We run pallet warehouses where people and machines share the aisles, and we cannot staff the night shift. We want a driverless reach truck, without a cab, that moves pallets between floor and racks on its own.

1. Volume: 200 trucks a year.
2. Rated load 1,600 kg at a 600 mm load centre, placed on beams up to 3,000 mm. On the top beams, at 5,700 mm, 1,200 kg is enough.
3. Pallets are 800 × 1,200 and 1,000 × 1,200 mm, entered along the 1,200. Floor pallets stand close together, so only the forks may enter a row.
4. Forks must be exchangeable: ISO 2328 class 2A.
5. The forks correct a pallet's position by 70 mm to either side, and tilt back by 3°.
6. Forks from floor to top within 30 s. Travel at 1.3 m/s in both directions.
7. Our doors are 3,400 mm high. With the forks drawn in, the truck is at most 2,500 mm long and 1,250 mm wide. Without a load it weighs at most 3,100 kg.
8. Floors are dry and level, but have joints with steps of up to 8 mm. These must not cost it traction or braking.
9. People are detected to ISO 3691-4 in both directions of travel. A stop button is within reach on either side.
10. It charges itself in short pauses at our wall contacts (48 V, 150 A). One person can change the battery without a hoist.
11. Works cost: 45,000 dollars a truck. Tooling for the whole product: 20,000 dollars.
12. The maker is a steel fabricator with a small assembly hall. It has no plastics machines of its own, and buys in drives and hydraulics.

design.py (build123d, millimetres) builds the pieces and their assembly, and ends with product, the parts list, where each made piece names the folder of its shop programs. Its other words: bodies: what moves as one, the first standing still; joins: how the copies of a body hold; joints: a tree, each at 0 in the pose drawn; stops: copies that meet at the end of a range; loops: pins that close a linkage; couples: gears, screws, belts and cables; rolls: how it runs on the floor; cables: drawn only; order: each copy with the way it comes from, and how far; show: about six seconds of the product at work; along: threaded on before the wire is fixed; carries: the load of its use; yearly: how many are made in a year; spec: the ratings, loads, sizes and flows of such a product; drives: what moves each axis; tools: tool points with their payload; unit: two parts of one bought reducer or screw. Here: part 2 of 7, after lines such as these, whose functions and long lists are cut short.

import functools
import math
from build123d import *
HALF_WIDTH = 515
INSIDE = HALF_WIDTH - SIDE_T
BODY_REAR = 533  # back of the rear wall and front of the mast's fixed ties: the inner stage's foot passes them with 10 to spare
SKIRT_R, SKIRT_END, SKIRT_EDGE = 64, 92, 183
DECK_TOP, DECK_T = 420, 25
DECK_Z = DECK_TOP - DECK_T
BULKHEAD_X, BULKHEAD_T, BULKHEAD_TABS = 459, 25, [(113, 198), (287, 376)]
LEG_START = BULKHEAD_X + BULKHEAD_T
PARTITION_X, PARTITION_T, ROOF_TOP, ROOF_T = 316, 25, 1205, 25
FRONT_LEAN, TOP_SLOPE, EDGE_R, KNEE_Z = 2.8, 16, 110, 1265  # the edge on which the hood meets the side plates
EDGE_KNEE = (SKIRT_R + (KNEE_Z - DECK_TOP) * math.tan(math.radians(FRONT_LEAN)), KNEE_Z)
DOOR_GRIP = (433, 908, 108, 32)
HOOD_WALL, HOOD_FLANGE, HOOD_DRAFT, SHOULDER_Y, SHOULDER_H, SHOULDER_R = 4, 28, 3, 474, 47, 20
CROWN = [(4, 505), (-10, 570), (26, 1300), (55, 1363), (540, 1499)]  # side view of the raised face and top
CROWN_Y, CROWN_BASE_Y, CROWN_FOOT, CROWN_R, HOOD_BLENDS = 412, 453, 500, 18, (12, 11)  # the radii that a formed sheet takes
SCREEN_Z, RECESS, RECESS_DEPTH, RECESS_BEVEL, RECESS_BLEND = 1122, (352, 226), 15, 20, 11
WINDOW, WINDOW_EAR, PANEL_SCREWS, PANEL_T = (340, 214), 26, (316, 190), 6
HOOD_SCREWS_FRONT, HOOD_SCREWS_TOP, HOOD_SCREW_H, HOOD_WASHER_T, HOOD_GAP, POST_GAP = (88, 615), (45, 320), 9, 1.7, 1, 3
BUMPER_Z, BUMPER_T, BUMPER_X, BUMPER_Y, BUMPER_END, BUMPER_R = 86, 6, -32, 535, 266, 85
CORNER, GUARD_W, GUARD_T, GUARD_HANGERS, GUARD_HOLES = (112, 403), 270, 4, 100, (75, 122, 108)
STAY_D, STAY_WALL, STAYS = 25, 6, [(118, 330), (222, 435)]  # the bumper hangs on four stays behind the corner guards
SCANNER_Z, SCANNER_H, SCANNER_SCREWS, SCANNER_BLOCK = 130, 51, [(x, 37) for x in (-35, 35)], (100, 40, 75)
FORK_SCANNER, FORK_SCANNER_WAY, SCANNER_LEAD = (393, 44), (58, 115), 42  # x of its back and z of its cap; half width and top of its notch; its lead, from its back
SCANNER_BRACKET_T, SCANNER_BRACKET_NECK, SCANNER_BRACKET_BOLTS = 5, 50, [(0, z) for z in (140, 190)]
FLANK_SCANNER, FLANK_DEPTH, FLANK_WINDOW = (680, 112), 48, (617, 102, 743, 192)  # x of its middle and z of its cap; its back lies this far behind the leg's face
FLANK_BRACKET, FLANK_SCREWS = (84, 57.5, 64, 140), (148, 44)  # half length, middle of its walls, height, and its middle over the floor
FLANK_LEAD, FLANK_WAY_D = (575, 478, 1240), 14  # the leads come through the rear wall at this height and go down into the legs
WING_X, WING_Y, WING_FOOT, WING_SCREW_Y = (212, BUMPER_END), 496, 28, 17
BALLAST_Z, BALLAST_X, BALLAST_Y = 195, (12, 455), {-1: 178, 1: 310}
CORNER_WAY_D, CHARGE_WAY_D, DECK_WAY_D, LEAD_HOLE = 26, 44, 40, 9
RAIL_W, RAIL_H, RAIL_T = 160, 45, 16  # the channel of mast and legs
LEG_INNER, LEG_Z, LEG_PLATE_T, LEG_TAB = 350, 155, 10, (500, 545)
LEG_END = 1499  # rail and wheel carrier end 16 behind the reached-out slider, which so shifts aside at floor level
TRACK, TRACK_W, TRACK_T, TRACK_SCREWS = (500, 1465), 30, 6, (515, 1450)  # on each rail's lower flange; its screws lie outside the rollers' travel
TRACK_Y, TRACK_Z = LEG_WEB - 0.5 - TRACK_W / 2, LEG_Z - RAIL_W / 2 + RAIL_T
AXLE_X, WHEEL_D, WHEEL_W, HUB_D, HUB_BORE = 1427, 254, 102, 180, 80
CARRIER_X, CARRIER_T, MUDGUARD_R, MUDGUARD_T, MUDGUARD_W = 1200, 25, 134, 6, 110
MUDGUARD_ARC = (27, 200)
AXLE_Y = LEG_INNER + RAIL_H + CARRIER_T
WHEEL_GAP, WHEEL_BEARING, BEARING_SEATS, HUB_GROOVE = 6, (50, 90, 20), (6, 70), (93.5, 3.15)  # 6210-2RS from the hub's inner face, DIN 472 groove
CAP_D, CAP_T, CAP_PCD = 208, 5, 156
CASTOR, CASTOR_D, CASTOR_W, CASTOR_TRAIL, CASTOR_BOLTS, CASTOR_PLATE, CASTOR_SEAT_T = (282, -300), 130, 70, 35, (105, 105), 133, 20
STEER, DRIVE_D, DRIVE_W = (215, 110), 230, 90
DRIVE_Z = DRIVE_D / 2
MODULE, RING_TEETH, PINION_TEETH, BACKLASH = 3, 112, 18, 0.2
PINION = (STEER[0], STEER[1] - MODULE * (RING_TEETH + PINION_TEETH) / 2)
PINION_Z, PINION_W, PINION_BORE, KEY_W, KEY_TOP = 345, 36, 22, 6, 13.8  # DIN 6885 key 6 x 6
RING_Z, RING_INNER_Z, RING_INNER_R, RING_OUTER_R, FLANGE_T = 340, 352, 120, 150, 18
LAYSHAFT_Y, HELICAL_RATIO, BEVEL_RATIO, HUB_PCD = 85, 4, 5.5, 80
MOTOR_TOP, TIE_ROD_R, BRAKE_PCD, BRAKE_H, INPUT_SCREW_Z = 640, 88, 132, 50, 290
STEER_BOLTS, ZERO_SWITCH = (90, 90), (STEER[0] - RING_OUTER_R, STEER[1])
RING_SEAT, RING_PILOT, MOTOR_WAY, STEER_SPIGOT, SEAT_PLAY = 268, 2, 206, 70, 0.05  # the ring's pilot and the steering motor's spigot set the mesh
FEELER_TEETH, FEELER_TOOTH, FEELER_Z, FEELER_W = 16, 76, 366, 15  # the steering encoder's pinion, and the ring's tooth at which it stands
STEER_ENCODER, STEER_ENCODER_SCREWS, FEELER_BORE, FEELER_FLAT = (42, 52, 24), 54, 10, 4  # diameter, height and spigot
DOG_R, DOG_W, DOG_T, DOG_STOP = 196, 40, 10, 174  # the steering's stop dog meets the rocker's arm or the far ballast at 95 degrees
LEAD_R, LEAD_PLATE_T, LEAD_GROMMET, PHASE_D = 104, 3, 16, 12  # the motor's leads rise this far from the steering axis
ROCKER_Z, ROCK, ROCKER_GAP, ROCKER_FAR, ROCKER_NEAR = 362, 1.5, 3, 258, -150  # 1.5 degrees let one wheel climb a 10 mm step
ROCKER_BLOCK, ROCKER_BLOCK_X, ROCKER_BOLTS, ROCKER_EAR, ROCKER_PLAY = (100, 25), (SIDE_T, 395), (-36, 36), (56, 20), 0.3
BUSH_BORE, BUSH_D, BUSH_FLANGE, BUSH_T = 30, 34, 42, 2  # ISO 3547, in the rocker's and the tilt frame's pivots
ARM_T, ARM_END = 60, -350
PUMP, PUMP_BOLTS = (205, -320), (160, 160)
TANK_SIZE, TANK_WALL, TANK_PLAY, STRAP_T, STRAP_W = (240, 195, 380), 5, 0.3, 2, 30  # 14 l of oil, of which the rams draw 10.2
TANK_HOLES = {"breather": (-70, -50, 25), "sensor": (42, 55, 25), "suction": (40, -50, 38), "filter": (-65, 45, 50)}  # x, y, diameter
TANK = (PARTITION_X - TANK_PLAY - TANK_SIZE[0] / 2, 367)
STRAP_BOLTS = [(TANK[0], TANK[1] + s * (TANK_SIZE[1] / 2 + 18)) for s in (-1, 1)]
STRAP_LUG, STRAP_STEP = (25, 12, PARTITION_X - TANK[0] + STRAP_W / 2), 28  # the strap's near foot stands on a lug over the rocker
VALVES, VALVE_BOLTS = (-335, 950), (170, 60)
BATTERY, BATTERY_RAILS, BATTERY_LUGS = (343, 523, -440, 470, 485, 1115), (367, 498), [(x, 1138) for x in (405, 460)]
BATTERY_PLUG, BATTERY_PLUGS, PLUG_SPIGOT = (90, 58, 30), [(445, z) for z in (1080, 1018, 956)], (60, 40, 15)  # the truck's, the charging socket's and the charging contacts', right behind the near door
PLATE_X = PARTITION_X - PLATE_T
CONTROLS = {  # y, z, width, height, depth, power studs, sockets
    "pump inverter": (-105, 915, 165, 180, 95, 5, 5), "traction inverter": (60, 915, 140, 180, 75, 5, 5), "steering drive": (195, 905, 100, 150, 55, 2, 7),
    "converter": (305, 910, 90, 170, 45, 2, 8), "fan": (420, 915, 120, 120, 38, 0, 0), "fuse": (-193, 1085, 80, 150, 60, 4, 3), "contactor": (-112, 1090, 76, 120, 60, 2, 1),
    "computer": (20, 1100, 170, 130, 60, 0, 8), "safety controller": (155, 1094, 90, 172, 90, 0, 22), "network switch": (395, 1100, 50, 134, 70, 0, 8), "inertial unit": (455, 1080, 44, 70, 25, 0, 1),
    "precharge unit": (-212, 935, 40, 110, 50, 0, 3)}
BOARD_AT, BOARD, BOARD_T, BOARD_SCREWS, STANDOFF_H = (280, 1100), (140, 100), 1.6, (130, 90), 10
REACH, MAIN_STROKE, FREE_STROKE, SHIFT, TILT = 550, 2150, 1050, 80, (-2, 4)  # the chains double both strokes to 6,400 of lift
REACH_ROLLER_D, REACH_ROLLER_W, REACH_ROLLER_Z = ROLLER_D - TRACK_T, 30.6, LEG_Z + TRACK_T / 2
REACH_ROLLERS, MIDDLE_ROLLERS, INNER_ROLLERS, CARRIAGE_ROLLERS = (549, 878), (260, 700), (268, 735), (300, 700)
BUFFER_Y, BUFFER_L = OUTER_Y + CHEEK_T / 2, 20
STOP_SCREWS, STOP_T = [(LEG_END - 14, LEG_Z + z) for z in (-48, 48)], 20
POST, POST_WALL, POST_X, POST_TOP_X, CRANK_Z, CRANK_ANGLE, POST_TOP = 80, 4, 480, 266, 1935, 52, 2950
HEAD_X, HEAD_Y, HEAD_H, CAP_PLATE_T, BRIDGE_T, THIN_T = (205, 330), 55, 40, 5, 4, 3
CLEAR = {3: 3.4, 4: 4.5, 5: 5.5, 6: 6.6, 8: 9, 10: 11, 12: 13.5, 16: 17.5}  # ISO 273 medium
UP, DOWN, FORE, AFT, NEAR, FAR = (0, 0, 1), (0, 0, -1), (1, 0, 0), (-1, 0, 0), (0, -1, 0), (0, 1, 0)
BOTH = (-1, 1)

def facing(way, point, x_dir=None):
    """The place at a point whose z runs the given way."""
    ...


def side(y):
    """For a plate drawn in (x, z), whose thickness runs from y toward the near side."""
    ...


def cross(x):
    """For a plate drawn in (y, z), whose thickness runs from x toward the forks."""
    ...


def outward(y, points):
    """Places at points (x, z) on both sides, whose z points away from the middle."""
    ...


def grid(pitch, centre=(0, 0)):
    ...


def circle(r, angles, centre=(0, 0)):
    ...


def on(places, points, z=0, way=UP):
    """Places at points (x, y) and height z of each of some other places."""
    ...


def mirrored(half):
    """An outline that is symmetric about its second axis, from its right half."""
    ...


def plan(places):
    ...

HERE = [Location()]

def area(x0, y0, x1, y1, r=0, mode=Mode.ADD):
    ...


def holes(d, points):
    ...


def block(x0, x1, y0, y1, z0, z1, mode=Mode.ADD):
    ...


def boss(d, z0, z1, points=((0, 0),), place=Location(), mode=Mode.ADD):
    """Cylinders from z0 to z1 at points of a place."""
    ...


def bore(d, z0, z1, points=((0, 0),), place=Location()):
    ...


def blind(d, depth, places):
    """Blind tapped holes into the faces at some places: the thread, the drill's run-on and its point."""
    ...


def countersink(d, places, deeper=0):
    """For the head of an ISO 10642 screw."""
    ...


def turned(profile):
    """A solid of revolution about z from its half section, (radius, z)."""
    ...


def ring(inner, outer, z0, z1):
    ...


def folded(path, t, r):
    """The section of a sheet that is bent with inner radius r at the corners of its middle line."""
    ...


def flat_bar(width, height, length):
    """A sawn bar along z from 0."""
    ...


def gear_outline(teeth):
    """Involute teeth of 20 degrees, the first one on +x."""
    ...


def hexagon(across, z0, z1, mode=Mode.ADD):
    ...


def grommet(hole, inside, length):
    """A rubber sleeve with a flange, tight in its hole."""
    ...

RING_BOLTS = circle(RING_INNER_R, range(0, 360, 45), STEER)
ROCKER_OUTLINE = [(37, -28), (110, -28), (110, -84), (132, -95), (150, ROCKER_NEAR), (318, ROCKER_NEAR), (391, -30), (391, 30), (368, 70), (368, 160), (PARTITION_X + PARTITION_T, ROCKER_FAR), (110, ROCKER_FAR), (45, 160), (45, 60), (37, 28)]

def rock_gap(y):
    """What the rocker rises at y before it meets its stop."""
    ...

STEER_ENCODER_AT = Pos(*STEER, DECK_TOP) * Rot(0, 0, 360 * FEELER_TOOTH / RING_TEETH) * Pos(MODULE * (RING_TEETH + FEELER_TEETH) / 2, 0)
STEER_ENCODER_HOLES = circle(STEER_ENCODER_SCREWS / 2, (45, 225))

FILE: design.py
def make_rocker_plate():
    """The slewing ring's seat and the steering motor's are cut in one set-up, after welding."""
    with BuildPart() as plate:
        with BuildSketch():
            Polygon(*ROCKER_OUTLINE, align=None)
            holes(MOTOR_WAY, [STEER])
            holes(STEER_SPIGOT + SEAT_PLAY, [PINION])
            holes(10, RING_BOLTS)
            holes(8, grid(STEER_BOLTS, PINION))
            holes(12, [ZERO_SWITCH])
            holes(STEER_ENCODER[2], plan([STEER_ENCODER_AT]))
            holes(4, plan(on([STEER_ENCODER_AT], STEER_ENCODER_HOLES)))
        extrude(amount=DECK_T)
        bore(RING_SEAT + SEAT_PLAY, 0, RING_PILOT, [STEER])
    return plate.part


def make_rocker_arm():
    """Reaches under the deck to the castor; its outer end is the rocker's stop on the near side."""
    nose, top, foot = STEER[1] - DOG_STOP, DECK_Z - rock_gap(ARM_END), BALLAST_Z + CASTOR_SEAT_T
    with BuildPart() as arm:
        with BuildSketch():
            Polygon((nose, DECK_Z), (ROCKER_NEAR + 2, DECK_Z), (ROCKER_NEAR - 7, top), (ARM_END, top), (ARM_END, foot), (2 * CASTOR[1] - ARM_END, foot), (nose, 295), align=None)
        extrude(amount=ARM_T)
    return arm.part


def make_castor_seat():
    with BuildPart() as seat:
        with BuildSketch():
            RectangleRounded(CASTOR_PLATE, CASTOR_PLATE, 10)
            holes(10, grid(CASTOR_BOLTS))
        extrude(amount=CASTOR_SEAT_T)
    return seat.part


def make_rocker_ear():
    width, t = ROCKER_EAR
    with BuildPart() as ear:
        with BuildSketch() as outline:
            area(-width / 2, -width / 2, width / 2, DECK_Z - ROCKER_Z)
            fillet(outline.vertices().group_by(Axis.Y)[0], 20)
            holes(BUSH_BORE + 0.2, [(0, 0)])
        extrude(amount=t)
    return ear.part


TRUNNION_R, TRUNNION_L = BUSH_BORE / 2 - 0.03, ROCKER_EAR[1] + ROCKER_BLOCK[1] - 3
TRUNNION_PROFILE = [(0, 0), (TRUNNION_R - 1, 0), (TRUNNION_R, 1), (TRUNNION_R, TRUNNION_L - 1), (TRUNNION_R - 1, TRUNNION_L), (0, TRUNNION_L)]


def make_rocker_block():
    """Screwed under the deck, which the wheels press it against."""
    (width, t), half = ROCKER_BLOCK, DECK_Z - ROCKER_Z
    with BuildPart() as part:
        with BuildSketch():
            Rectangle(width, 2 * half)
            holes(BUSH_D, [(0, 0)])
        extrude(amount=t)
        blind(12, 24, [facing(FAR, (y, half, t / 2)) for y in ROCKER_BOLTS])
    return part.part


def lined_bush(length):
    """A flanged wrapped bush, ISO 3547, whose PTFE lining needs no grease; its flange lies under z = 0."""
    r, end = BUSH_D / 2 + 0.02, length - BUSH_T
    return turned([(BUSH_BORE / 2, -BUSH_T), (BUSH_FLANGE / 2, -BUSH_T), (BUSH_FLANGE / 2, 0), (r, 0), (r, end - 1), (r - 0.6, end), (BUSH_BORE / 2, end)])


# ---------------------------------------------------------------- bumper

CORNERS = [Location((CORNER[0], s * CORNER[1], 0), (0, 0, 90 - s * 45)) for s in BOTH]  # y points out of the corner
BUMPER_TOP = BUMPER_Z + BUMPER_T
GUARD_FOOT = BUMPER_TOP + 3
GUARD_PATH = [(36, GUARD_FOOT + GUARD_T / 2), (-GUARD_T / 2, GUARD_FOOT + GUARD_T / 2), (-GUARD_T / 2, BALLAST_Z - GUARD_T / 2), (-41, BALLAST_Z - GUARD_T / 2)]


def guard_hangers(corners):
    return on(corners, [(s * GUARD_HANGERS / 2, -29) for s in BOTH], BALLAST_Z - GUARD_T, DOWN)


def stays(*which):
    return [(x, s * y) for s in which for x, y in STAYS]


def scanner_screws(corners):
    return [corner * facing(NEAR, (x, -GUARD_T, SCANNER_Z + z)) for corner in corners for x, z in SCANNER_SCREWS]


def make_corner_guard():
    """Stands across the corner and carries only the scanner, clear of the bumper; shims on its top flange level the scan."""
    with BuildPart() as guard:
        extrude(folded(GUARD_PATH, GUARD_T, 4), amount=GUARD_W / 2, both=True)
        spare = [place for s in BOTH for place in (facing(NEAR, (s * GUARD_HOLES[0], -GUARD_T, GUARD_HOLES[1])), Pos(s * GUARD_HOLES[2], 24, GUARD_FOOT))]
        for d, places in ((CLEAR[8], guard_hangers(HERE)), (CLEAR[5], scanner_screws(HERE)), (CLEAR[6], spare)):
            with Locations(*[cross(0).inverse() * place for place in places]):
                Cylinder(d / 2, 6 * GUARD_T, mode=Mode.SUBTRACT)
    return guard.part


def make_scanner_block():
    """Stands the scanner out from its guard, into the corner."""
    width, depth, height = SCANNER_BLOCK
    with BuildPart() as part:
        add(flat_bar(*SCANNER_BLOCK))
        bore(CLEAR[5], -depth, depth, [(x, z + height - SCANNER_H) for x, z in SCANNER_SCREWS], side(0))
    return part.part


WING_MIDDLE = sum(WING_X) / 2
WING_PATH = [(WING_FOOT, THIN_T / 2), (0, THIN_T / 2), (0, BALLAST_Z - 3 - BUMPER_TOP)]
WING_HOLES = [(WING_MIDDLE, s * (WING_Y + WING_SCREW_Y)) for s in BOTH]


def make_guard_wing():
    """Stands on the bumper's end and closes the side plate's notch, behind the scanner's last ray."""
    with BuildPart() as wing:
        extrude(folded(WING_PATH, THIN_T, THIN_T), amount=WING_X[1] - WING_MIDDLE, both=True)
        bore(CLEAR[6], -THIN_T, 0, [(WING_SCREW_Y, 0)], side(0))
    return wing.part


def make_bumper_stay():
    """A thick-walled tube round each of the bumper's bolts."""
    with BuildPart() as stay:
        with BuildSketch():
            Circle(STAY_D / 2)
            holes(STAY_D - 2 * STAY_WALL, [(0, 0)])
        extrude(amount=BALLAST_Z - BUMPER_TOP)
    return stay.part


def bumper_outline(grow):
    with BuildSketch() as outline:
        area(BUMPER_X - grow, -BUMPER_Y - grow, BUMPER_END, BUMPER_Y + grow)
        fillet(outline.vertices().group_by(Axis.X)[0], BUMPER_R + grow)
    return outline.sketch


def make_bumper():
    diagonal = STAYS[0][1] - STAYS[0][0] - 20
    inner = [(24, 24 + diagonal), (BUMPER_END, BUMPER_END + diagonal)]
    with BuildPart() as bumper:
        with BuildSketch():
            add(bumper_outline(0))
            Polygon(*inner, *[(x, -y) for x, y in reversed(inner)], align=None, mode=Mode.SUBTRACT)
            holes(CLEAR[10], stays(*BOTH))
            holes(6, WING_HOLES)
        extrude(amount=BUMPER_T)
    return bumper.part


def make_safety_edge():
    """A rubber switching strip, bonded over the bumper's rim."""
    with BuildPart() as edge:
        extrude(Plane.XY.offset(-12) * (bumper_outline(14) - bumper_outline(-6)), amount=22, dir=UP)
        fillet([e for e in edge.edges() if e.center().X < BUMPER_END - 1 and e.length > 50 and e.distance_to(bumper_outline(10)) > 10.5], 7)
        extrude(bumper_outline(0), amount=BUMPER_T, dir=UP, mode=Mode.SUBTRACT)
    return edge.part


def make_scanner():
    """Its back lies on y = 0: cap, window and body from below, and a narrow spine behind the window."""
    cap, window = 9, 23
    with BuildPart() as scanner:
        with BuildSketch(Plane.XY.offset(window)):
            area(-52, 0, 52, 58)
            with Locations((0, 58)):
                Circle(52)
        extrude(amount=SCANNER_H - window)
        with Locations((0, 58, 0)):
            add(turned([(0, 0), (47, 0), (49, 2), (49, cap), (47, cap), (42, window), (0, window)]))
        block(-32, 32, 0, 22, 0, window)
        bore(5, -14, 0, SCANNER_SCREWS, side(0))
    return scanner.part


FORK_SCANNER_AT = Location((FORK_SCANNER[0], 0, FORK_SCANNER[1]), (0, 0, -90))
FORK_SCANNER_LEAD = (FORK_SCANNER[0] + SCANNER_LEAD, 0, FORK_SCANNER[1] + SCANNER_H)
SCANNER_BACK_X, SCANNER_NECK_X, SCANNER_ROOF_Z = FORK_SCANNER[0] - SCANNER_BRACKET_T / 2, LEG_START + SCANNER_BRACKET_T / 2, FORK_SCANNER_LEAD[2] + 7 + SCANNER_BRACKET_T / 2
SCANNER_BRACKET_Z = (FORK_SCANNER[1] - 4, SCANNER_BRACKET_BOLTS[-1][1] + 15)
SCANNER_BRACKET_PATH = [(SCANNER_BACK_X, SCANNER_BRACKET_Z[0]), (SCANNER_BACK_X, SCANNER_ROOF_Z), (SCANNER_NECK_X, SCANNER_ROOF_Z), (SCANNER_NECK_X, SCANNER_BRACKET_Z[1])]


def make_scanner_bracket():
    """Reaches through the bulkhead's notch and down behind the fork-side scanner, whose cap it shields; a shim at one of the two bolts levels the scan."""
    half, neck, t = SCANNER_BLOCK[0] / 2, SCANNER_BRACKET_NECK / 2, SCANNER_BRACKET_T
    with BuildPart() as bracket:
        extrude(folded(SCANNER_BRACKET_PATH, t, t), amount=half, both=True)
        with BuildSketch(Plane.XZ):
            for s in BOTH:  # the neck stands beside the reach cylinder's hose
                Polygon((BULKHEAD_X - 2 * t, s * half), (LEG_START - 2 * t, s * neck), (LEG_START + t, s * neck), (LEG_START + t, s * half), align=None)
        extrude(amount=SCANNER_BRACKET_Z[1], both=True, mode=Mode.SUBTRACT)
        bore(CLEAR[5], -t, t, [(y, FORK_SCANNER[1] + z) for y, z in SCANNER_SCREWS], side(0).inverse() * cross(SCANNER_BACK_X))
        bore(CLEAR[8], -t, t, SCANNER_BRACKET_BOLTS, side(0).inverse() * cross(SCANNER_NECK_X))
        bore(CORNER_WAY_D, -t, t, [FORK_SCANNER_LEAD[:2]], side(SCANNER_ROOF_Z))
    return bracket.part


FLANKS = [Location((FLANK_SCANNER[0], s * HALF_WIDTH, 0), (0, 0, 90 - s * 90)) for s in BOTH]  # y points away from the leg
FLANK_SCANNERS = on(FLANKS, [(0, -FLANK_DEPTH)], FLANK_SCANNER[1])
FLANK_PATH = mirrored([(FLANK_BRACKET[0], THIN_T / 2), (FLANK_BRACKET[1], THIN_T / 2), (FLANK_BRACKET[1], -FLANK_DEPTH - THIN_T / 2)])


def make_flank_bracket():
    """Sunk into the leg's window, with the scanner in it; shims behind its ears level the scan."""
    with BuildPart() as bracket:
        extrude(folded(FLANK_PATH, THIN_T, THIN_T), amount=FLANK_BRACKET[2] / 2, both=True)
        bore(CLEAR[6], -THIN_T, 0, grid(FLANK_SCREWS), side(0))
        bore(CLEAR[5], FLANK_DEPTH, FLANK_DEPTH + THIN_T, [(x, FLANK_SCANNER[1] + z - FLANK_BRACKET[3]) for x, z in SCANNER_SCREWS], side(0))
    return bracket.part


# ---------------------------------------------------------------- legs and load wheels

def channel(length, drilled):
    """A sawn length of the rail section along z, its back on y = 0; drilled is [(diameter, [(x, z), ...]), ...] through its back."""
    with BuildPart() as rail:
        with BuildSketch():
            area(-RAIL_W / 2, 0, RAIL_W / 2, RAIL_H)
            area(-RAIL_W / 2 + RAIL_T, RAIL_T, RAIL_W / 2 - RAIL_T, RAIL_H, mode=Mode.SUBTRACT)
        extrude(amount=length)
        for d, points in drilled:
            bore(d, -RAIL_T, 0, points, side(0))
    return rail.part


def make_leg_rail():
    """Both flanges are drilled for the track, so that it serves left and right."""
    with BuildPart() as rail:
        add(channel(LEG_END - LEG_START, [(12, [(z - LEG_Z, x - LEG_START) for x, z in STOP_SCREWS])]))
        bore(CLEAR[6], -RAIL_W / 2, RAIL_W / 2, [(LEG_INNER + RAIL_H - TRACK_Y, x - LEG_START) for x in TRACK_SCREWS], cross(0))
    return rail.part


def make_reach_track():
    """The reach rollers bear down on it; it is changed when worn."""
    with BuildPart() as track:
        with BuildSketch():
            area(TRACK[0], -TRACK_W / 2, TRACK[1], TRACK_W / 2, r=3)
            holes(6, [(x, 0) for x in TRACK_SCREWS])
        extrude(amount=TRACK_T)
    return track.part


def make_leg_top():
    with BuildPart() as top:
        with BuildSketch():
            area(LEG_START, LEG_INNER, AXLE_X - 90, INSIDE)
            area(LEG_TAB[0], INSIDE, LEG_TAB[1], HALF_WIDTH)
            holes(FLANK_WAY_D, [FLANK_LEAD[:2]])
        extrude(amount=LEG_PLATE_T)
    return top.part


def make_leg_floor():
    end = AXLE_X - MUDGUARD_R - 10
    with BuildPart() as floor:
        with BuildSketch():
            Polygon((LEG_START, LEG_INNER + RAIL_H), (CARRIER_X, LEG_INNER + RAIL_H), (CARRIER_X, AXLE_Y), (end, AXLE_Y), (end, INSIDE), (LEG_START, INSIDE), align=None)
        extrude(amount=LEG_PLATE_T)
    return floor.part


def make_wheel_carrier():
    with BuildPart() as carrier:
        with BuildSketch():
            with Locations((AXLE_X, WHEEL_D / 2)):
                Circle(MUDGUARD_R + MUDGUARD_T)
            area(CARRIER_X, -WHEEL_D, 2 * AXLE_X, LEG_Z - RAIL_W / 2, mode=Mode.SUBTRACT)
            area(CARRIER_X, LEG_Z - RAIL_W / 2, AXLE_X, LEG_Z + RAIL_W / 2)
            area(LEG_END, 0, 2 * AXLE_X, 2 * WHEEL_D, mode=Mode.SUBTRACT)
            holes(50.4, [(AXLE_X, WHEEL_D / 2)])
        extrude(amount=CARRIER_T)
        blind(8, 14, [facing(FAR, (AXLE_X, WHEEL_D / 2 + MUDGUARD_R + MUDGUARD_T, CARRIER_T / 2))])  # takes the screw that stands on the wheel housing
    return carrier.part


def make_mudguard():
    """Rolled about z, which is the axle."""
    with BuildPart() as guard:
        with BuildSketch(Plane.XZ.rotated((0, 0, MUDGUARD_ARC[0]))):
            area(MUDGUARD_R, 0, MUDGUARD_R + MUDGUARD_T, MUDGUARD_W)
        revolve(axis=Axis.Z, revolution_arc=MUDGUARD_ARC[1] - MUDGUARD_ARC[0])
    return guard.part


AXLES = outward(AXLE_Y, [(AXLE_X, WHEEL_D / 2)])
AXLE_END = WHEEL_GAP + BEARING_SEATS[1] + WHEEL_BEARING[2]
AXLE_PROFILE = [(0, -24), (24, -24), (25, -23), (25, 0), (31, 0), (31, WHEEL_GAP + BEARING_SEATS[0]), (WHEEL_BEARING[0] / 2 + 0.005, WHEEL_GAP + BEARING_SEATS[0]),
                (WHEEL_BEARING[0] / 2 + 0.005, AXLE_END - 1.5), (WHEEL_BEARING[0] / 2 - 1, AXLE_END - 0.5), (0, AXLE_END - 0.5)]


def make_axle():
    with BuildPart() as axle:
        add(turned(AXLE_PROFILE))
        blind(12, 28, [Pos(0, 0, AXLE_END - 0.5)])
    return axle.part


SEAT_R = WHEEL_BEARING[1] / 2
CLIP_Z = BEARING_SEATS[0] + WHEEL_BEARING[2]  # the inner bearing is held between lip and circlip, the outer one floats
TYRE_SEAT_R, HUB_COLLAR = HUB_D / 2 + 0.04, 3  # the tyre sits between the collar and the wheel cap; its steel band is sold 0.2 under size and drawn as pressed on
HUB_PROFILE = [(HUB_BORE / 2, -HUB_COLLAR), (HUB_D / 2 + 3, -HUB_COLLAR), (HUB_D / 2 + 4, 1 - HUB_COLLAR), (HUB_D / 2 + 4, 0), (TYRE_SEAT_R, 0), (TYRE_SEAT_R, WHEEL_W - 1), (HUB_D / 2 - 1, WHEEL_W), (SEAT_R + 1, WHEEL_W),
               (SEAT_R - 0.01, WHEEL_W - 1), (SEAT_R - 0.01, CLIP_Z + HUB_GROOVE[1]),
               (HUB_GROOVE[0] / 2, CLIP_Z + HUB_GROOVE[1]), (HUB_GROOVE[0] / 2, CLIP_Z), (SEAT_R - 0.01, CLIP_Z), (SEAT_R - 0.01, BEARING_SEATS[0]), (HUB_BORE / 2, BEARING_SEATS[0])]
CAP_SCREWS = circle(CAP_PCD / 2, range(0, 360, 60))


def make_hub():
    with BuildPart() as hub:
        add(turned(HUB_PROFILE))
        blind(6, 14, on(HERE, CAP_SCREWS, WHEEL_W))
    return hub.part


def make_hub_circlip():
    """DIN 472, 90 x 3."""
    with BuildPart() as clip:
        with BuildSketch():
            Circle(HUB_GROOVE[0] / 2)
            holes(HUB_GROOVE[0] - 12, [(0, -1.5)])
            area(-9, 0, 9, -SEAT_R - 5, mode=Mode.SUBTRACT)
        extrude(amount=3)
    return clip.part


def make_load_tyre():
    with BuildPart() as tyre:
        add(ring(HUB_D, WHEEL_D, 0, WHEEL_W))
        fillet(tyre.edges().filter_by(GeomType.CIRCLE).sort_by(SortBy.RADIUS)[-2:], 7)
    return tyre.part


SPACER_L = BEARING_SEATS[1] - BEARING_SEATS[0] - WHEEL_BEARING[2]
SPACER_PROFILE = [(WHEEL_BEARING[0] / 2 + 0.5, 0), (29.5, 0), (29.5, SPACER_L), (WHEEL_BEARING[0] / 2 + 0.5, SPACER_L)]


def make_axle_washer():
    with BuildPart() as washer:
        with BuildSketch():
            Circle(30)
            holes(CLEAR[12], [(0, 0)])
        extrude(amount=10)
        countersink(12, [Pos(0, 0, 10)])
    return washer.part


def make_wheel_cap():
    with BuildPart() as cap:
        with BuildSketch():
            Circle(CAP_D / 2)
            holes(CLEAR[6], CAP_SCREWS)
        extrude(amount=CAP_T)
    return cap.part


def make_reach_stop():
    """Closes the leg's channel and cups the front roller between its two screws."""
    half = RAIL_W / 2 - RAIL_T - 2
    with BuildPart() as stop:
        with BuildSketch():
            area(TRACK[1] + 3, LEG_Z - half, LEG_END, LEG_Z + half)
            holes(REACH_ROLLER_D, [(REACH_ROLLERS[1] + REACH, REACH_ROLLER_Z)])
            holes(CLEAR[12], STOP_SCREWS)
        extrude(amount=STOP_T)
    return stop.part


def make_buffer():
    with BuildPart() as buffer:
        boss(40, 0, BUFFER_L)
        boss(8, -18, 0)
    return buffer.part


def make_castor_plate():
    """A swivel castor's plate and bearing housing."""
    with BuildPart() as plate:
        with BuildSketch(Plane.XY.offset(BALLAST_Z - 8)):
            RectangleRounded(CASTOR_PLATE, CASTOR_PLATE, 10)
            holes(CLEAR[10], grid(CASTOR_BOLTS))
        extrude(amount=8)
        boss(92, 158, BALLAST_Z - 8)
        bore(40.2, 158, 180)
    return plate.part


def make_castor_fork():
    with BuildPart() as fork:
        boss(40, 157, 180)
        boss(100, 140, 157.8)
        for s in BOTH:
            with BuildSketch(Plane.XZ.offset(s * (CASTOR_W / 2 + 5))):
                Polygon((-22, 145), (22, 145), (CASTOR_TRAIL + 22, CASTOR_D / 2 - 18), (CASTOR_TRAIL - 18, CASTOR_D / 2 - 18), align=None)
            extrude(amount=4, both=True)
        boss(20, -CASTOR_W / 2 - 14, CASTOR_W / 2 + 14, [(CASTOR_TRAIL, CASTOR_D / 2)], side(0))
    return fork.part

def make_castor_wheel():
    with BuildPart() as wheel:
        add(ring(20.1, CASTOR_D, -CASTOR_W / 2, CASTOR_W / 2))
        fillet(wheel.edges().filter_by(GeomType.CIRCLE).sort_by(SortBy.RADIUS)[-2:], 6)
    return wheel.part


# ---------------------------------------------------------------- hood

def edge_frames():
    """Planes across the hood's edge at its foot and at both ends of its bend: x along the truck's y, y outward."""
    lean, slope = math.radians(FRONT_LEAN), math.radians(TOP_SLOPE)
    up, back = Vector(math.sin(lean), 0, math.cos(lean)), Vector(math.cos(slope), 0, math.sin(slope))
    knee = Vector(EDGE_KNEE[0], 0, EDGE_KNEE[1])
    reach = EDGE_R * math.tan((math.pi / 2 - lean - slope) / 2)
    return [Plane(p, x_dir=(0, 1, 0), z_dir=d) for p, d in ((Vector(SKIRT_R, 0, DECK_TOP), up), (knee - up * reach, up), (knee + back * reach, back))]


def hood_shoulder(inset):
    """The hood's lower tier: a flange, a bevel and a flat, swept along the side plates' edge."""
    foot, bend, top = edge_frames()
    flange = HALF_WIDTH - HOOD_FLANGE * math.tan(math.radians(HOOD_DRAFT))
    half = [(HALF_WIDTH + 20 * math.tan(math.radians(HOOD_DRAFT)), -20), (flange, HOOD_FLANGE), (SHOULDER_Y, SHOULDER_H)]
    with BuildSketch() as section:
        Polygon(*half, *[(-y, h) for y, h in reversed(half)], align=None)
        fillet(section.vertices().filter_by(lambda v: v.Y > 0), SHOULDER_R)
        if inset:
            offset(amount=-inset)
    with BuildPart() as tier:
        extrude(bend * section.sketch, amount=-(bend.origin - foot.origin).length - 60)
        revolve(bend * section.sketch, Axis(bend.origin - bend.y_dir * EDGE_R, (0, 1, 0)), 90 - FRONT_LEAN - TOP_SLOPE)
        extrude(top * section.sketch, amount=460)
    return tier.part


def facet(a, b, y=0, lean=0):
    """A plane through the side-view line from a to b at y, leaning by an angle toward that side."""
    along = Vector(b[0] - a[0], 0, b[1] - a[1]).normalized()
    out = Vector(-along.Z, 0, along.X) * math.cos(math.radians(lean)) + Vector(0, math.copysign(math.sin(math.radians(lean)), y), 0)
    return Plane((a[0], y, a[1]), z_dir=out)


def hood_crown(inset):
    """The raised face and top: a block cut to its facets, with all edges rounded."""
    chin, low, high, crease, rear = CROWN
    cuts = [facet(a, b) for a, b in zip(CROWN, CROWN[1:])] + [Plane((0, 0, CROWN_FOOT), z_dir=(-0.2, 0, -1))]
    for s in (1, -1):
        cuts += [facet(low, high, s * CROWN_Y, 24), facet(crease, rear, s * CROWN_Y, 50), facet(high, crease, s * CROWN_Y, 35),
                 Plane((20, s * CROWN_BASE_Y, 900), z_dir=(-0.1, s, 0)), Plane((20, s * (CROWN_BASE_Y - 14), CROWN_FOOT + 14), z_dir=(-0.3, s, -1))]
    with BuildPart() as crown:
        with Locations((270, 0, 1000)):
            Box(640, 2 * SHOULDER_Y - 8, 1200)
        for cut in cuts:
            split(bisect_by=cut.offset(-CROWN_R), keep=Keep.BOTTOM)
        offset(amount=CROWN_R - inset)
    return crown.part


def hood_hem(inset):
    """The band at the hood's foot, which follows the skirt's round corners."""
    r = SKIRT_R - 1.5
    with BuildSketch(Plane.XZ) as section:
        Polygon((20, DECK_TOP - 30), (20, DECK_TOP + 190), (-r + 36, DECK_TOP + 190), (-r, DECK_TOP + 55), (-r, DECK_TOP - 30), align=None)
        fillet(section.vertices().group_by(Axis.X)[0].sort_by(Axis.Y)[-1], 80)
        if inset:
            offset(amount=-inset)
        split(bisect_by=Plane.YZ.offset(-15), keep=Keep.BOTTOM)
    y = HALF_WIDTH - SKIRT_R
    with BuildPart() as hem:
        extrude(Pos(SKIRT_R, 0) * section.sketch, amount=y, both=True)
        for s in (1, -1):
            revolve(Pos(SKIRT_R, s * y) * section.sketch, Axis((SKIRT_R, s * y, 0), (0, 0, -s)), 80)
    return hem.part


def screen_plane(depth=0):
    """The hood's face at the middle of the screen, x to the viewer's right, z outward."""
    (x0, z0), (x1, z1) = CROWN[1:3]
    return Plane((x0 + (x1 - x0) * (SCREEN_Z - z0) / (z1 - z0), 0, SCREEN_Z), x_dir=(0, -1, 0), z_dir=(z0 - z1, 0, x1 - x0)).offset(-depth)


def hood_recess(inset):
    with BuildPart() as recess:
        for depth, grow in ((RECESS_DEPTH, 0), (-RECESS_DEPTH, 2 * RECESS_BEVEL)):
            with BuildSketch(screen_plane(depth + inset)):
                wider = grow + inset * math.tan(math.atan2(RECESS_DEPTH, RECESS_BEVEL) / 2)
                RectangleRounded(RECESS[0] + 2 * wider, RECESS[1] + 2 * wider, 10 + wider)
        loft()
    return recess.part


def edge_block(half):
    """All that lies behind and under the side plates' edge."""
    foot, bend, top = edge_frames()
    a, b = foot.origin - foot.z_dir * 70, top.origin + top.z_dir * 480
    with BuildPart() as block:
        with BuildSketch(Plane.XZ) as outline:
            Polygon((a.X, a.Z), (b.X, a.Z), (b.X, b.Z), EDGE_KNEE, align=None)
            fillet(outline.vertices().sort_by_distance((*EDGE_KNEE, 0))[0], EDGE_R)
        extrude(amount=half, both=True)
    return block.part


@functools.cache
def hood_body(inset):
    """The hood as a solid; inset by its wall it is the forming tool."""
    foot = Plane.XY.offset(DECK_TOP - 20)
    with BuildPart() as body:
        add(hood_shoulder(inset).split(foot))
        for tier, blend in zip((hood_crown, hood_hem), HOOD_BLENDS):
            add(tier(inset).split(foot))
            creases = body.edges(Select.NEW).sort_by(lambda edge: (round(edge.center().Z), round(edge.center().Y)))
            outside = min(Wire.combine(creases), key=lambda wire: wire.bounding_box().min.X)
            fillet(creases.filter_by(lambda edge: outside.distance_to(edge @ 0.5) < 0.01), blend + inset)
        add(hood_recess(inset), mode=Mode.SUBTRACT)
        floor = body.faces().sort_by_distance(screen_plane(RECESS_DEPTH + inset).origin)[0]
        fillet(floor.edges(), RECESS_BLEND + inset)
        face = body.faces().filter_by(lambda f: f.inner_wires() and abs(screen_plane(inset).to_local_coords(f.center()).Z) < 0.01)[0]
        fillet(face.inner_wires()[0].edges(), RECESS_BLEND + HOOD_WALL - inset)
    return body.part


def hood_screws():
    """The screw seats on the hood's flanges, z outward."""
    foot, bend, top = edge_frames()
    frames = [foot.offset(d) for d in HOOD_SCREWS_FRONT] + [top.offset(d) for d in HOOD_SCREWS_TOP]
    lean = math.radians(HOOD_DRAFT)
    return [Location(Plane(f.from_local_coords((s * (HALF_WIDTH - HOOD_SCREW_H * math.tan(lean)), HOOD_SCREW_H, 0)), x_dir=f.z_dir * -s,
                           z_dir=f.x_dir * s * math.cos(lean) + f.y_dir * math.sin(lean))) for s in (-1, 1) for f in frames]


def screen_window():
    with BuildSketch() as window:
        Rectangle(*WINDOW)
        with GridLocations(*WINDOW, 2, 2):
            RectangleRounded(2 * WINDOW_EAR, 2 * WINDOW_EAR, 10, mode=Mode.SUBTRACT)
        fillet([v for v in window.vertices() if min(WINDOW[0] / 2 - abs(v.X), WINDOW[1] / 2 - abs(v.Y)) < 0.01], 4.5)
    return window.sketch


def post_notch():
    """The place of the end of the notch for the post, on the hood's top; it lies parallel to the face."""
    (x0, z0), (x1, z1) = CROWN[3:]
    x = POST_X - POST / 2 - POST_GAP
    return Plane((x, 0, z0 + (z1 - z0) * (x - x0) / (x1 - x0)), x_dir=NEAR, z_dir=screen_plane().z_dir)


def make_hood():
    with BuildPart() as hood:
        add(hood_body(0))
        add(hood_body(HOOD_WALL), mode=Mode.SUBTRACT)
        with Locations((BODY_REAR - HOOD_GAP - 400, 0, DECK_TOP + HOOD_GAP + 600)):
            Box(800, 1200, 1200, mode=Mode.INTERSECT)
        add(edge_block(HALF_WIDTH + 20), mode=Mode.SUBTRACT)
        extrude(screen_plane() * screen_window(), amount=-40, mode=Mode.SUBTRACT)
        with BuildSketch(post_notch()):
            Rectangle(POST + 2 * POST_GAP, POST)
        extrude(amount=-2 * POST, mode=Mode.SUBTRACT)
        with Locations(screen_plane(RECESS_DEPTH)), GridLocations(*PANEL_SCREWS, 2, 2):
            Cylinder(5.5 / 2, 12, mode=Mode.SUBTRACT)
        with Locations(*hood_screws()):
            Cylinder(5.5 / 2, 12, mode=Mode.SUBTRACT)
    return hood.part


# ---------------------------------------------------------------- drive unit, drawn about the steering axis

STEER_AT = Pos(*STEER)
WHEEL_AXIS = facing(FAR, (0, 0, DRIVE_Z))
FLANGE_BOLTS = circle(RING_OUTER_R, (22.5, 157.5, 202.5, 247.5, 292.5, 337.5))
TIE_RODS = circle(TIE_ROD_R, range(45, 360, 90))
BRAKE_SCREWS = circle(BRAKE_PCD / 2, range(0, 360, 120))
HUB_BOLTS = circle(HUB_PCD / 2, range(0, 360, 72))
LAYSHAFT = [(0, LAYSHAFT_Y)]
HUB_FACE, RIM_T = -6, 10
MOTOR_TERMINALS = [(y, MOTOR_TOP - 70) for y in (-26, 0, 26)]


def make_slewing_inner_ring():
    r, top = RING_SEAT / 2, DECK_Z + RING_PILOT
    with BuildPart() as inner:
        add(turned([(104, RING_INNER_Z), (r, RING_INNER_Z), (r, 362), (r + 5, 367), (r, 372), (r, top - 0.5), (r - 0.5, top), (104, top)]))
        bore(CLEAR[10], RING_INNER_Z, top, [(x - STEER[0], y - STEER[1]) for x, y in RING_BOLTS])
    return inner.part


def make_slewing_gear_ring():
    with BuildPart() as outer:
        extrude(Pos(0, 0, RING_Z) * gear_outline(RING_TEETH), amount=46, dir=UP)
        add(turned([(0, RING_Z), (134.1, RING_Z), (134.1, 361.9), (139.2, 367), (134.1, 372.1), (134.1, DECK_Z), (0, DECK_Z)]), mode=Mode.SUBTRACT)
        bore(10, RING_Z, RING_Z + 26, FLANGE_BOLTS)
        bore(16, RING_Z + 38, RING_Z + 46, [(-RING_OUTER_R, 0)])  # the zero switch sees this mark when the wheel stands straight
    return outer.part


def make_gearbox_housing():
    """Flange, helical stage on top and bevel stage beside the wheel, in one oil bath."""
    with BuildPart() as housing:
        boss(326, RING_Z - FLANGE_T, RING_Z)
        boss(96, 245, RING_Z)
        boss(156, 245, RING_Z, LAYSHAFT)
        block(-45, 45, 48, 128, 190, 245)
        boss(190, 48, 145, place=WHEEL_AXIS)
        boss(92, 11, 48, place=WHEEL_AXIS)
        bore(76, 255, 302)
        bore(140, 255, 302, LAYSHAFT)
        bore(40.1, 302, RING_Z)
        bore(52, 302, 317, LAYSHAFT)
        bore(44, 190, 255, LAYSHAFT)
        bore(52, 222, 237, LAYSHAFT)
        bore(170, 58, 121, place=WHEEL_AXIS)
        bore(62, 11, 138, place=WHEEL_AXIS)
        bore(68, 11, 41, place=WHEEL_AXIS)
        bore(CLEAR[10], RING_Z - FLANGE_T, RING_Z, FLANGE_BOLTS)
        bore(8, RING_Z - FLANGE_T, RING_Z, TIE_RODS)
    return housing.part


DOG_Z, DOG_BOLTS = RING_Z - FLANGE_T - DOG_T, FLANGE_BOLTS[1:3]


def make_stop_dog():
    """Under two of the gearbox's bolts."""
    x, y = DOG_BOLTS[0]
    with BuildPart() as dog:
        with BuildSketch():
            half = [(x + 18, y + 14), (x - 10, y + 14), (-DOG_STOP + 8, DOG_W / 2), (-DOG_R, DOG_W / 2)]
            Polygon(*half, *[(u, -v) for u, v in reversed(half)], align=None)
            holes(CLEAR[10], DOG_BOLTS)
        extrude(amount=DOG_T)
    return dog.part


def make_input_pinion():
    """It comes with the gearbox and is screwed onto the motor's shaft, DIN 6885 key 6 x 6."""
    with BuildPart() as pinion:
        add(turned([(7, 264), (16.8, 264), (16.8, 300), (20, 302), (20, 337), (10.5, 337), (10, 336.5), (10, 296), (CLEAR[8] / 2, 296), (CLEAR[8] / 2, INPUT_SCREW_Z), (7, INPUT_SCREW_Z)]))
        block(0, 12.8, -KEY_W / 2, KEY_W / 2, 300, 337, Mode.SUBTRACT)
    return pinion.part


def make_layshaft():
    """Helical wheel above, bevel pinion below."""
    return turned([(0, 172), (10.5, 172), (14.5, 194), (12.5, 196), (12.5, 268), (67.8, 268), (67.8, 296), (12.5, 296), (12.5, 316), (0, 316)])


def make_output_shaft():
    """Wheel flange, shaft and crown wheel, along z."""
    with BuildPart() as shaft:
        add(turned([(0, HUB_FACE - RIM_T), (25, HUB_FACE - RIM_T), (25, HUB_FACE), (54, HUB_FACE), (54, 9), (20, 9), (20, 104), (54, 104), (57, LAYSHAFT_Y + 11), (79, LAYSHAFT_Y + 15), (80, 118), (15, 118), (15, 137), (0, 137)]))
        bore(12, HUB_FACE, 9, HUB_BOLTS)
    return shaft.part


def make_drive_rim():
    with BuildPart() as rim:
        add(turned([(25.05, HUB_FACE - RIM_T), (72, HUB_FACE - RIM_T), (78, -DRIVE_W / 2), (88, -DRIVE_W / 2), (88, DRIVE_W / 2), (78, DRIVE_W / 2), (72, HUB_FACE), (25.05, HUB_FACE)]))
        bore(CLEAR[12], HUB_FACE - RIM_T, HUB_FACE, HUB_BOLTS)
    return rim.part


def make_drive_tyre():
    with BuildPart() as tyre:
        add(ring(176, DRIVE_D, -DRIVE_W / 2, DRIVE_W / 2))
        fillet(tyre.edges().filter_by(GeomType.CIRCLE).sort_by(SortBy.RADIUS)[-2:], 5)
    return tyre.part


def make_motor_housing():
    """Two end shields with ears for the tie rods, the shell and the terminal board with its three studs."""
    with BuildPart() as housing:
        boss(156, RING_Z, MOTOR_TOP)
        for z0, z1 in ((RING_Z, RING_Z + 40), (MOTOR_TOP - 55, MOTOR_TOP)):
            boss(164, z0, z1)
            boss(18, z0, z1, TIE_RODS)
        block(-94, -70, -40, 40, MOTOR_TOP - 92, MOTOR_TOP - 50)
        boss(12, -110, -94, MOTOR_TERMINALS, cross(0))
        bore(146, RING_Z + 20, MOTOR_TOP - 22)
        bore(52, RING_Z, MOTOR_TOP)
        with Locations((0, 0, MOTOR_TOP - 36)), PolarLocations(78, 6, 0):  # vents
            Box(14, 22, 20, mode=Mode.SUBTRACT)
        bore(CLEAR[8], RING_Z, MOTOR_TOP, TIE_RODS)
        bore(6, MOTOR_TOP - 16, MOTOR_TOP, BRAKE_SCREWS)
    return housing.part


MOTOR_LEADS = [(-LEAD_R, y) for y, _ in MOTOR_TERMINALS]


def make_lead_plate():
    """Under two tie rods; it grips the three phase leads, so that steering puts no pull on their studs."""
    x, y = TIE_RODS[1]
    with BuildPart() as plate:
        with BuildSketch():
            half = [(x + 8, y + 9), (x - 14, y + 9), (-LEAD_R - 15, 40)]
            Polygon(*half, *[(u, -v) for u, v in reversed(half)], align=None)
            holes(154, [(0, 0)])
            holes(CLEAR[8], TIE_RODS[1:3])
            holes(LEAD_GROMMET, MOTOR_LEADS)
        extrude(amount=LEAD_PLATE_T)
    return plate.part


def make_motor_stator():
    return turned([(50, 372), (68, 372), (68, 400), (73, 400), (73, 560), (68, 560), (68, 588), (50, 588), (50, 560), (45.5, 560), (45.5, 400), (50, 400)])


def make_motor_rotor():
    with BuildPart() as rotor:
        add(turned([(0, 298), (9.5, 298), (9.99, 299), (9.99, 337), (12.5, 337), (12.5, 400), (45, 400), (45, 560), (12.5, 560), (12.5, MOTOR_TOP), (10, MOTOR_TOP), (10, MOTOR_TOP + BRAKE_H + 14), (0, MOTOR_TOP + BRAKE_H + 14)]))
        block(0, 12.5, -KEY_W / 2 + 0.01, KEY_W / 2 - 0.01, 302, 334)  # key
        bore(8, 298, 316)
    return rotor.part


def make_brake_body():
    with BuildPart() as brake:
        add(turned([(58, 0), (74, 0), (74, 9), (72, 9), (72, 11), (74, 11), (74, BRAKE_H), (18, BRAKE_H), (18, 11), (58, 11)]))
        bore(CLEAR[6], 0, BRAKE_H, BRAKE_SCREWS)
        bore(4, BRAKE_H - 10, BRAKE_H, circle(38, (90, 270)))
    return brake.part


def make_brake_disc():
    return turned([(10, 0.3), (57, 0.3), (57, 10.8), (16, 10.8), (16, 22), (10, 22)])


def make_motor_encoder():
    with BuildPart() as encoder:
        with BuildSketch():
            SlotOverall(90, 30, rotation=90)
            holes(CLEAR[4], circle(38, (90, 270)))
        extrude(amount=4)
        boss(58, 0, 26)
        bore(20.4, 0, 18)
    return encoder.part


def make_steering_motor():
    """Planetary reducer, motor and absolute encoder on a square flange at z = 0."""
    with BuildPart() as motor:
        with BuildSketch():
            RectangleRounded(STEER_BOLTS[0] + 20, STEER_BOLTS[1] + 20, 10)
            holes(CLEAR[8], grid(STEER_BOLTS))
        extrude(amount=12)
        add(turned([(0, -DECK_T), (STEER_SPIGOT / 2 - 1, -DECK_T), (STEER_SPIGOT / 2, 1 - DECK_T), (STEER_SPIGOT / 2, 0), (46, 0), (46, 115), (50, 120), (50, 270), (32, 274), (32, 300), (0, 300)]))
        bore(30.1, -DECK_T, 30)
    return motor.part


def make_steering_shaft():
    low, high = PINION_Z - DECK_TOP, PINION_Z + PINION_W - DECK_TOP
    with BuildPart() as shaft:
        boss(30, high, 29.8)
        boss(PINION_BORE - 0.02, low + 0.5, high)
        block(0, KEY_TOP - 0.3, -KEY_W / 2 + 0.01, KEY_W / 2 - 0.01, low + 3, high - 3)
        bore(8, low, low + 22)
    return shaft.part


def make_steering_pinion():
    with BuildPart() as pinion:
        with BuildSketch():
            add(gear_outline(PINION_TEETH))
            holes(PINION_BORE, [(0, 0)])
            area(0, -KEY_W / 2, KEY_TOP, KEY_W / 2, mode=Mode.SUBTRACT)
        extrude(amount=PINION_W)
    return pinion.part


def end_washer(d):
    """On a shaft's end, under an M8 screw."""
    with BuildPart() as washer:
        with BuildSketch():
            Circle(d / 2)
            holes(CLEAR[8], [(0, 0)])
        extrude(amount=4)
    return washer.part


def make_steering_encoder():
    """Reads the steered wheel's angle off the slewing ring for the safety controller, apart from the steering motor and its drive."""
    d, height, spigot = STEER_ENCODER
    with BuildPart() as encoder:
        with BuildSketch():
            SlotOverall(STEER_ENCODER_SCREWS + 12, 16, rotation=45)
            holes(CLEAR[4], STEER_ENCODER_HOLES)
        extrude(amount=4)
        add(turned([(0, -DECK_T), (spigot / 2 - 1, -DECK_T), (spigot / 2 - 0.02, 1 - DECK_T), (spigot / 2 - 0.02, 0), (d / 2, 0), (d / 2, height), (0, height)]))
        bore(14.1, -DECK_T, 10)
    return encoder.part


def feeler_bore(play=0):
    """Round, with a flat."""
    with BuildSketch() as section:
        Circle(FEELER_BORE / 2 - play)
        area(FEELER_FLAT - play, -FEELER_BORE, FEELER_BORE, FEELER_BORE, mode=Mode.SUBTRACT)
    return section.sketch


def make_encoder_shaft():
    """Its pinion's underside is z = 0."""
    with BuildPart() as shaft:
        extrude(Plane.XY.offset(0.5) * feeler_bore(0.01), amount=FEELER_W, dir=UP)
        boss(14, FEELER_W, DECK_TOP - FEELER_Z + 9.8)
        bore(4, 0, 12)
    return shaft.part


def make_encoder_pinion():
    with BuildPart() as pinion:
        with BuildSketch():
            add(gear_outline(FEELER_TEETH))
            add(feeler_bore(), mode=Mode.SUBTRACT)
        extrude(amount=FEELER_W)
    return pinion.part


def make_zero_switch():
    with BuildPart() as switch:
        boss(12, -DECK_T - 7, 30)
        hexagon(17, 0, 5)
    return switch.part


# ---------------------------------------------------------------- hydraulic supply

PUMP_Z, PUMP_H = 320, 110
PUMP_SCREWS = grid((72, 100))
VALVE_AT = facing(AFT, (PARTITION_X, *VALVES), NEAR)
VALVE_SECTIONS = (-54, -18, 18, 54)
TANK_AT = {name: Pos(TANK[0] + x, TANK[1] + y, DECK_TOP + TANK_SIZE[2]) for name, (x, y, _) in TANK_HOLES.items()}
GAUGE_PORTS = [facing(NEAR, (VALVE_SECTIONS[1], -42, z)) for z in (28, 55)]  # under the lift section: main lift and free lift


def make_pump_motor():
    with BuildPart() as motor:
        with BuildSketch():
            RectangleRounded(PUMP_BOLTS[0] + 30, PUMP_BOLTS[1] + 30, 15)
            holes(CLEAR[10], grid(PUMP_BOLTS))
        extrude(amount=14)
        add(turned([(0, 14), (90, 14), (90, 55), (86, 58), (86, PUMP_Z - 48), (90, PUMP_Z - 45), (90, PUMP_Z), (0, PUMP_Z)]))
        block(-40, 40, 70, 100, 190, 235)
        boss(12, -116, -100, [(x, 212) for x in (-26, 0, 26)], side(0))
        bore(8, PUMP_Z - 20, PUMP_Z, PUMP_SCREWS)
        bore(36.5, PUMP_Z - 8, PUMP_Z)
    return motor.part


def make_gear_pump():
    """Group 2, European four-bolt flange."""
    with BuildPart() as pump:
        with BuildSketch():
            RectangleRounded(92, 120, 10)
            holes(CLEAR[8], PUMP_SCREWS)
        extrude(amount=16)
        with BuildSketch():
            RectangleRounded(86, 84, 25)
        extrude(amount=PUMP_H)
        boss(36.4, -6, 0)
        boss(42, -58, 0, [(0, 65)], side(0))  # suction port
        boss(30, 0, 58, [(0, 65)], side(0))  # pressure port
    return pump.part


def make_valve_bank():
    """Inlet, lift, reach and auxiliary section with their coils on top and their ports in front."""
    with BuildPart() as bank:
        with BuildSketch():
            RectangleRounded(VALVE_BOLTS[0] + 24, VALVE_BOLTS[1] + 24, 6)
            holes(CLEAR[8], grid(VALVE_BOLTS))
        extrude(amount=14)
        for x in VALVE_SECTIONS:
            block(x - 17.5, x + 17.5, -42, 42, 14, 70)
        boss(32, -105, -42, [(x, 42) for x in VALVE_SECTIONS], side(0))
        boss(20, 70, 86, [(x, y) for x in VALVE_SECTIONS for y in (-20, 20)])
        for place in GAUGE_PORTS:
            bore(12, -12, 0, place=place)
    return bank.part


def make_pressure_sensor():
    with BuildPart() as sensor:
        boss(12, -10, 0)
        hexagon(19, 0, 10)
        boss(19, 10, 34)
        boss(12, 34, 44)  # M12 plug
    return sensor.part


def tank_body(inset):
    length, width, height = TANK_SIZE
    with BuildPart() as body:
        with Locations((0, 0, height / 2)):
            Box(length - 2 * inset, width - 2 * inset, height - 2 * inset)
        fillet(body.edges(), 22 - inset)
    return body.part


def make_oil_tank():
    with BuildPart() as tank:
        add(tank_body(0))
        add(tank_body(TANK_WALL), mode=Mode.SUBTRACT)
        for x, y, d in TANK_HOLES.values():
            bore(d, TANK_SIZE[2] - 20, TANK_SIZE[2], [(x, y)])
    return tank.part


def tank_grommet(name):
    return grommet(TANK_HOLES[name][2], TANK_HOLES[name][2] - 5.6, TANK_WALL + 3)


def tank_fitting(name, head, height, dip):
    """Pushed into its hole in the tank on a rubber bush; its tube reaches down by dip."""
    r = TANK_HOLES[name][2] / 2 - 2.5
    return turned([(r - 2, -dip), (r - 1, -dip), (r, 2 - dip), (r, 2), (head / 2, 2), (head / 2, height - 3), (head / 2 - 3, height), (0, height), (0, height - 3), (r - 2, height - 3)])


STRAP_LEG = TANK_SIZE[1] / 2 + TANK_PLAY + STRAP_T / 2
STRAP_PATH = [(y, z + STRAP_STEP * (y < 0 and z < STRAP_T)) for y, z in mirrored([(TANK_SIZE[1] / 2 + 30, STRAP_T / 2), (STRAP_LEG, STRAP_T / 2), (STRAP_LEG, TANK_SIZE[2] + STRAP_T / 2)])]


def make_tank_strap():
    with BuildPart() as strap:
        extrude(folded(STRAP_PATH, STRAP_T, 3), amount=STRAP_W / 2, both=True)
        bore(CLEAR[8], -STRAP_STEP - STRAP_T, 0, [(y - TANK[1], 0) for _, y in STRAP_BOLTS], side(0))
    return strap.part


def make_strap_lug():
    """Stands out from the partition along z."""
    with BuildPart() as part:
        add(flat_bar(*STRAP_LUG))
        bore(8, -STRAP_LUG[1], STRAP_LUG[1], [(0, PARTITION_X - TANK[0])], side(0))
    return part.part


# ---------------------------------------------------------------- battery and controls

def make_battery():
    """Its sockets are on the near end, its lug and pull handle on the far one."""
    x0, x1, y0, y1, z0, z1 = BATTERY
    with BuildPart() as battery:
        block(*BATTERY)
        fillet(battery.edges().filter_by(Axis.Z), 6)
        block(BATTERY_LUGS[0][0] - 20, BATTERY_LUGS[1][0] + 20, y1 - 6, y1, z1, z1 + 37)
        bore(CLEAR[10], 0, 6, BATTERY_LUGS, side(y1))
        half = PLUG_SPIGOT[1] / 2 - 0.02
        for x, z in BATTERY_PLUGS:  # sockets, whose sprung contacts grip the plugs
            block(x - PLUG_SPIGOT[0] / 2, x + PLUG_SPIGOT[0] / 2, y0, y0 + PLUG_SPIGOT[2], z - half, z + half, Mode.SUBTRACT)
        block(x0 + 40, x1 - 40, y1 - 18, y1, DOOR_GRIP[1] - 45, DOOR_GRIP[1] + 45, Mode.SUBTRACT)  # room for the fingers
        boss(14, -26, 0, [(x, DOOR_GRIP[1]) for x in (x0 + 30, x1 - 30)], side(y1))
        boss(20, x0 + 18, x1 - 18, [(y1 + 25, DOOR_GRIP[1])], cross(0))
    return battery.part


def make_battery_plug():
    """Keyed, with pilot contacts and a grip; pulled, it isolates the truck. Its leads leave toward -x."""
    length, width, height = BATTERY_PLUG
    with BuildPart() as plug:
        with BuildSketch():
            RectangleRounded(length, width, 5)
        extrude(amount=height)
        block(-PLUG_SPIGOT[0] / 2, PLUG_SPIGOT[0] / 2, -PLUG_SPIGOT[1] / 2, PLUG_SPIGOT[1] / 2, 1 - PLUG_SPIGOT[2], 0)
        block(-35, 35, -6, 6, height, height + 24)
        block(-27, 27, -6, 6, height, height + 18, Mode.SUBTRACT)
    return plug.part


def control_at(name):
    """x toward the near side, y up, z off the control plate."""
    return facing(AFT, (PLATE_X, *CONTROLS[name][:2]), NEAR)


def control_holes(name):
    width, height = CONTROLS[name][2:4]
    return grid((width - 15, height - 15)) if width > 95 else [(0, s * (height - 15) / 2) for s in BOTH]


def control_screws():
    return [place for name in CONTROLS for place in on([control_at(name)], control_holes(name), 5)]


BOARD_PLACE = facing(AFT, (PLATE_X, *BOARD_AT), NEAR)
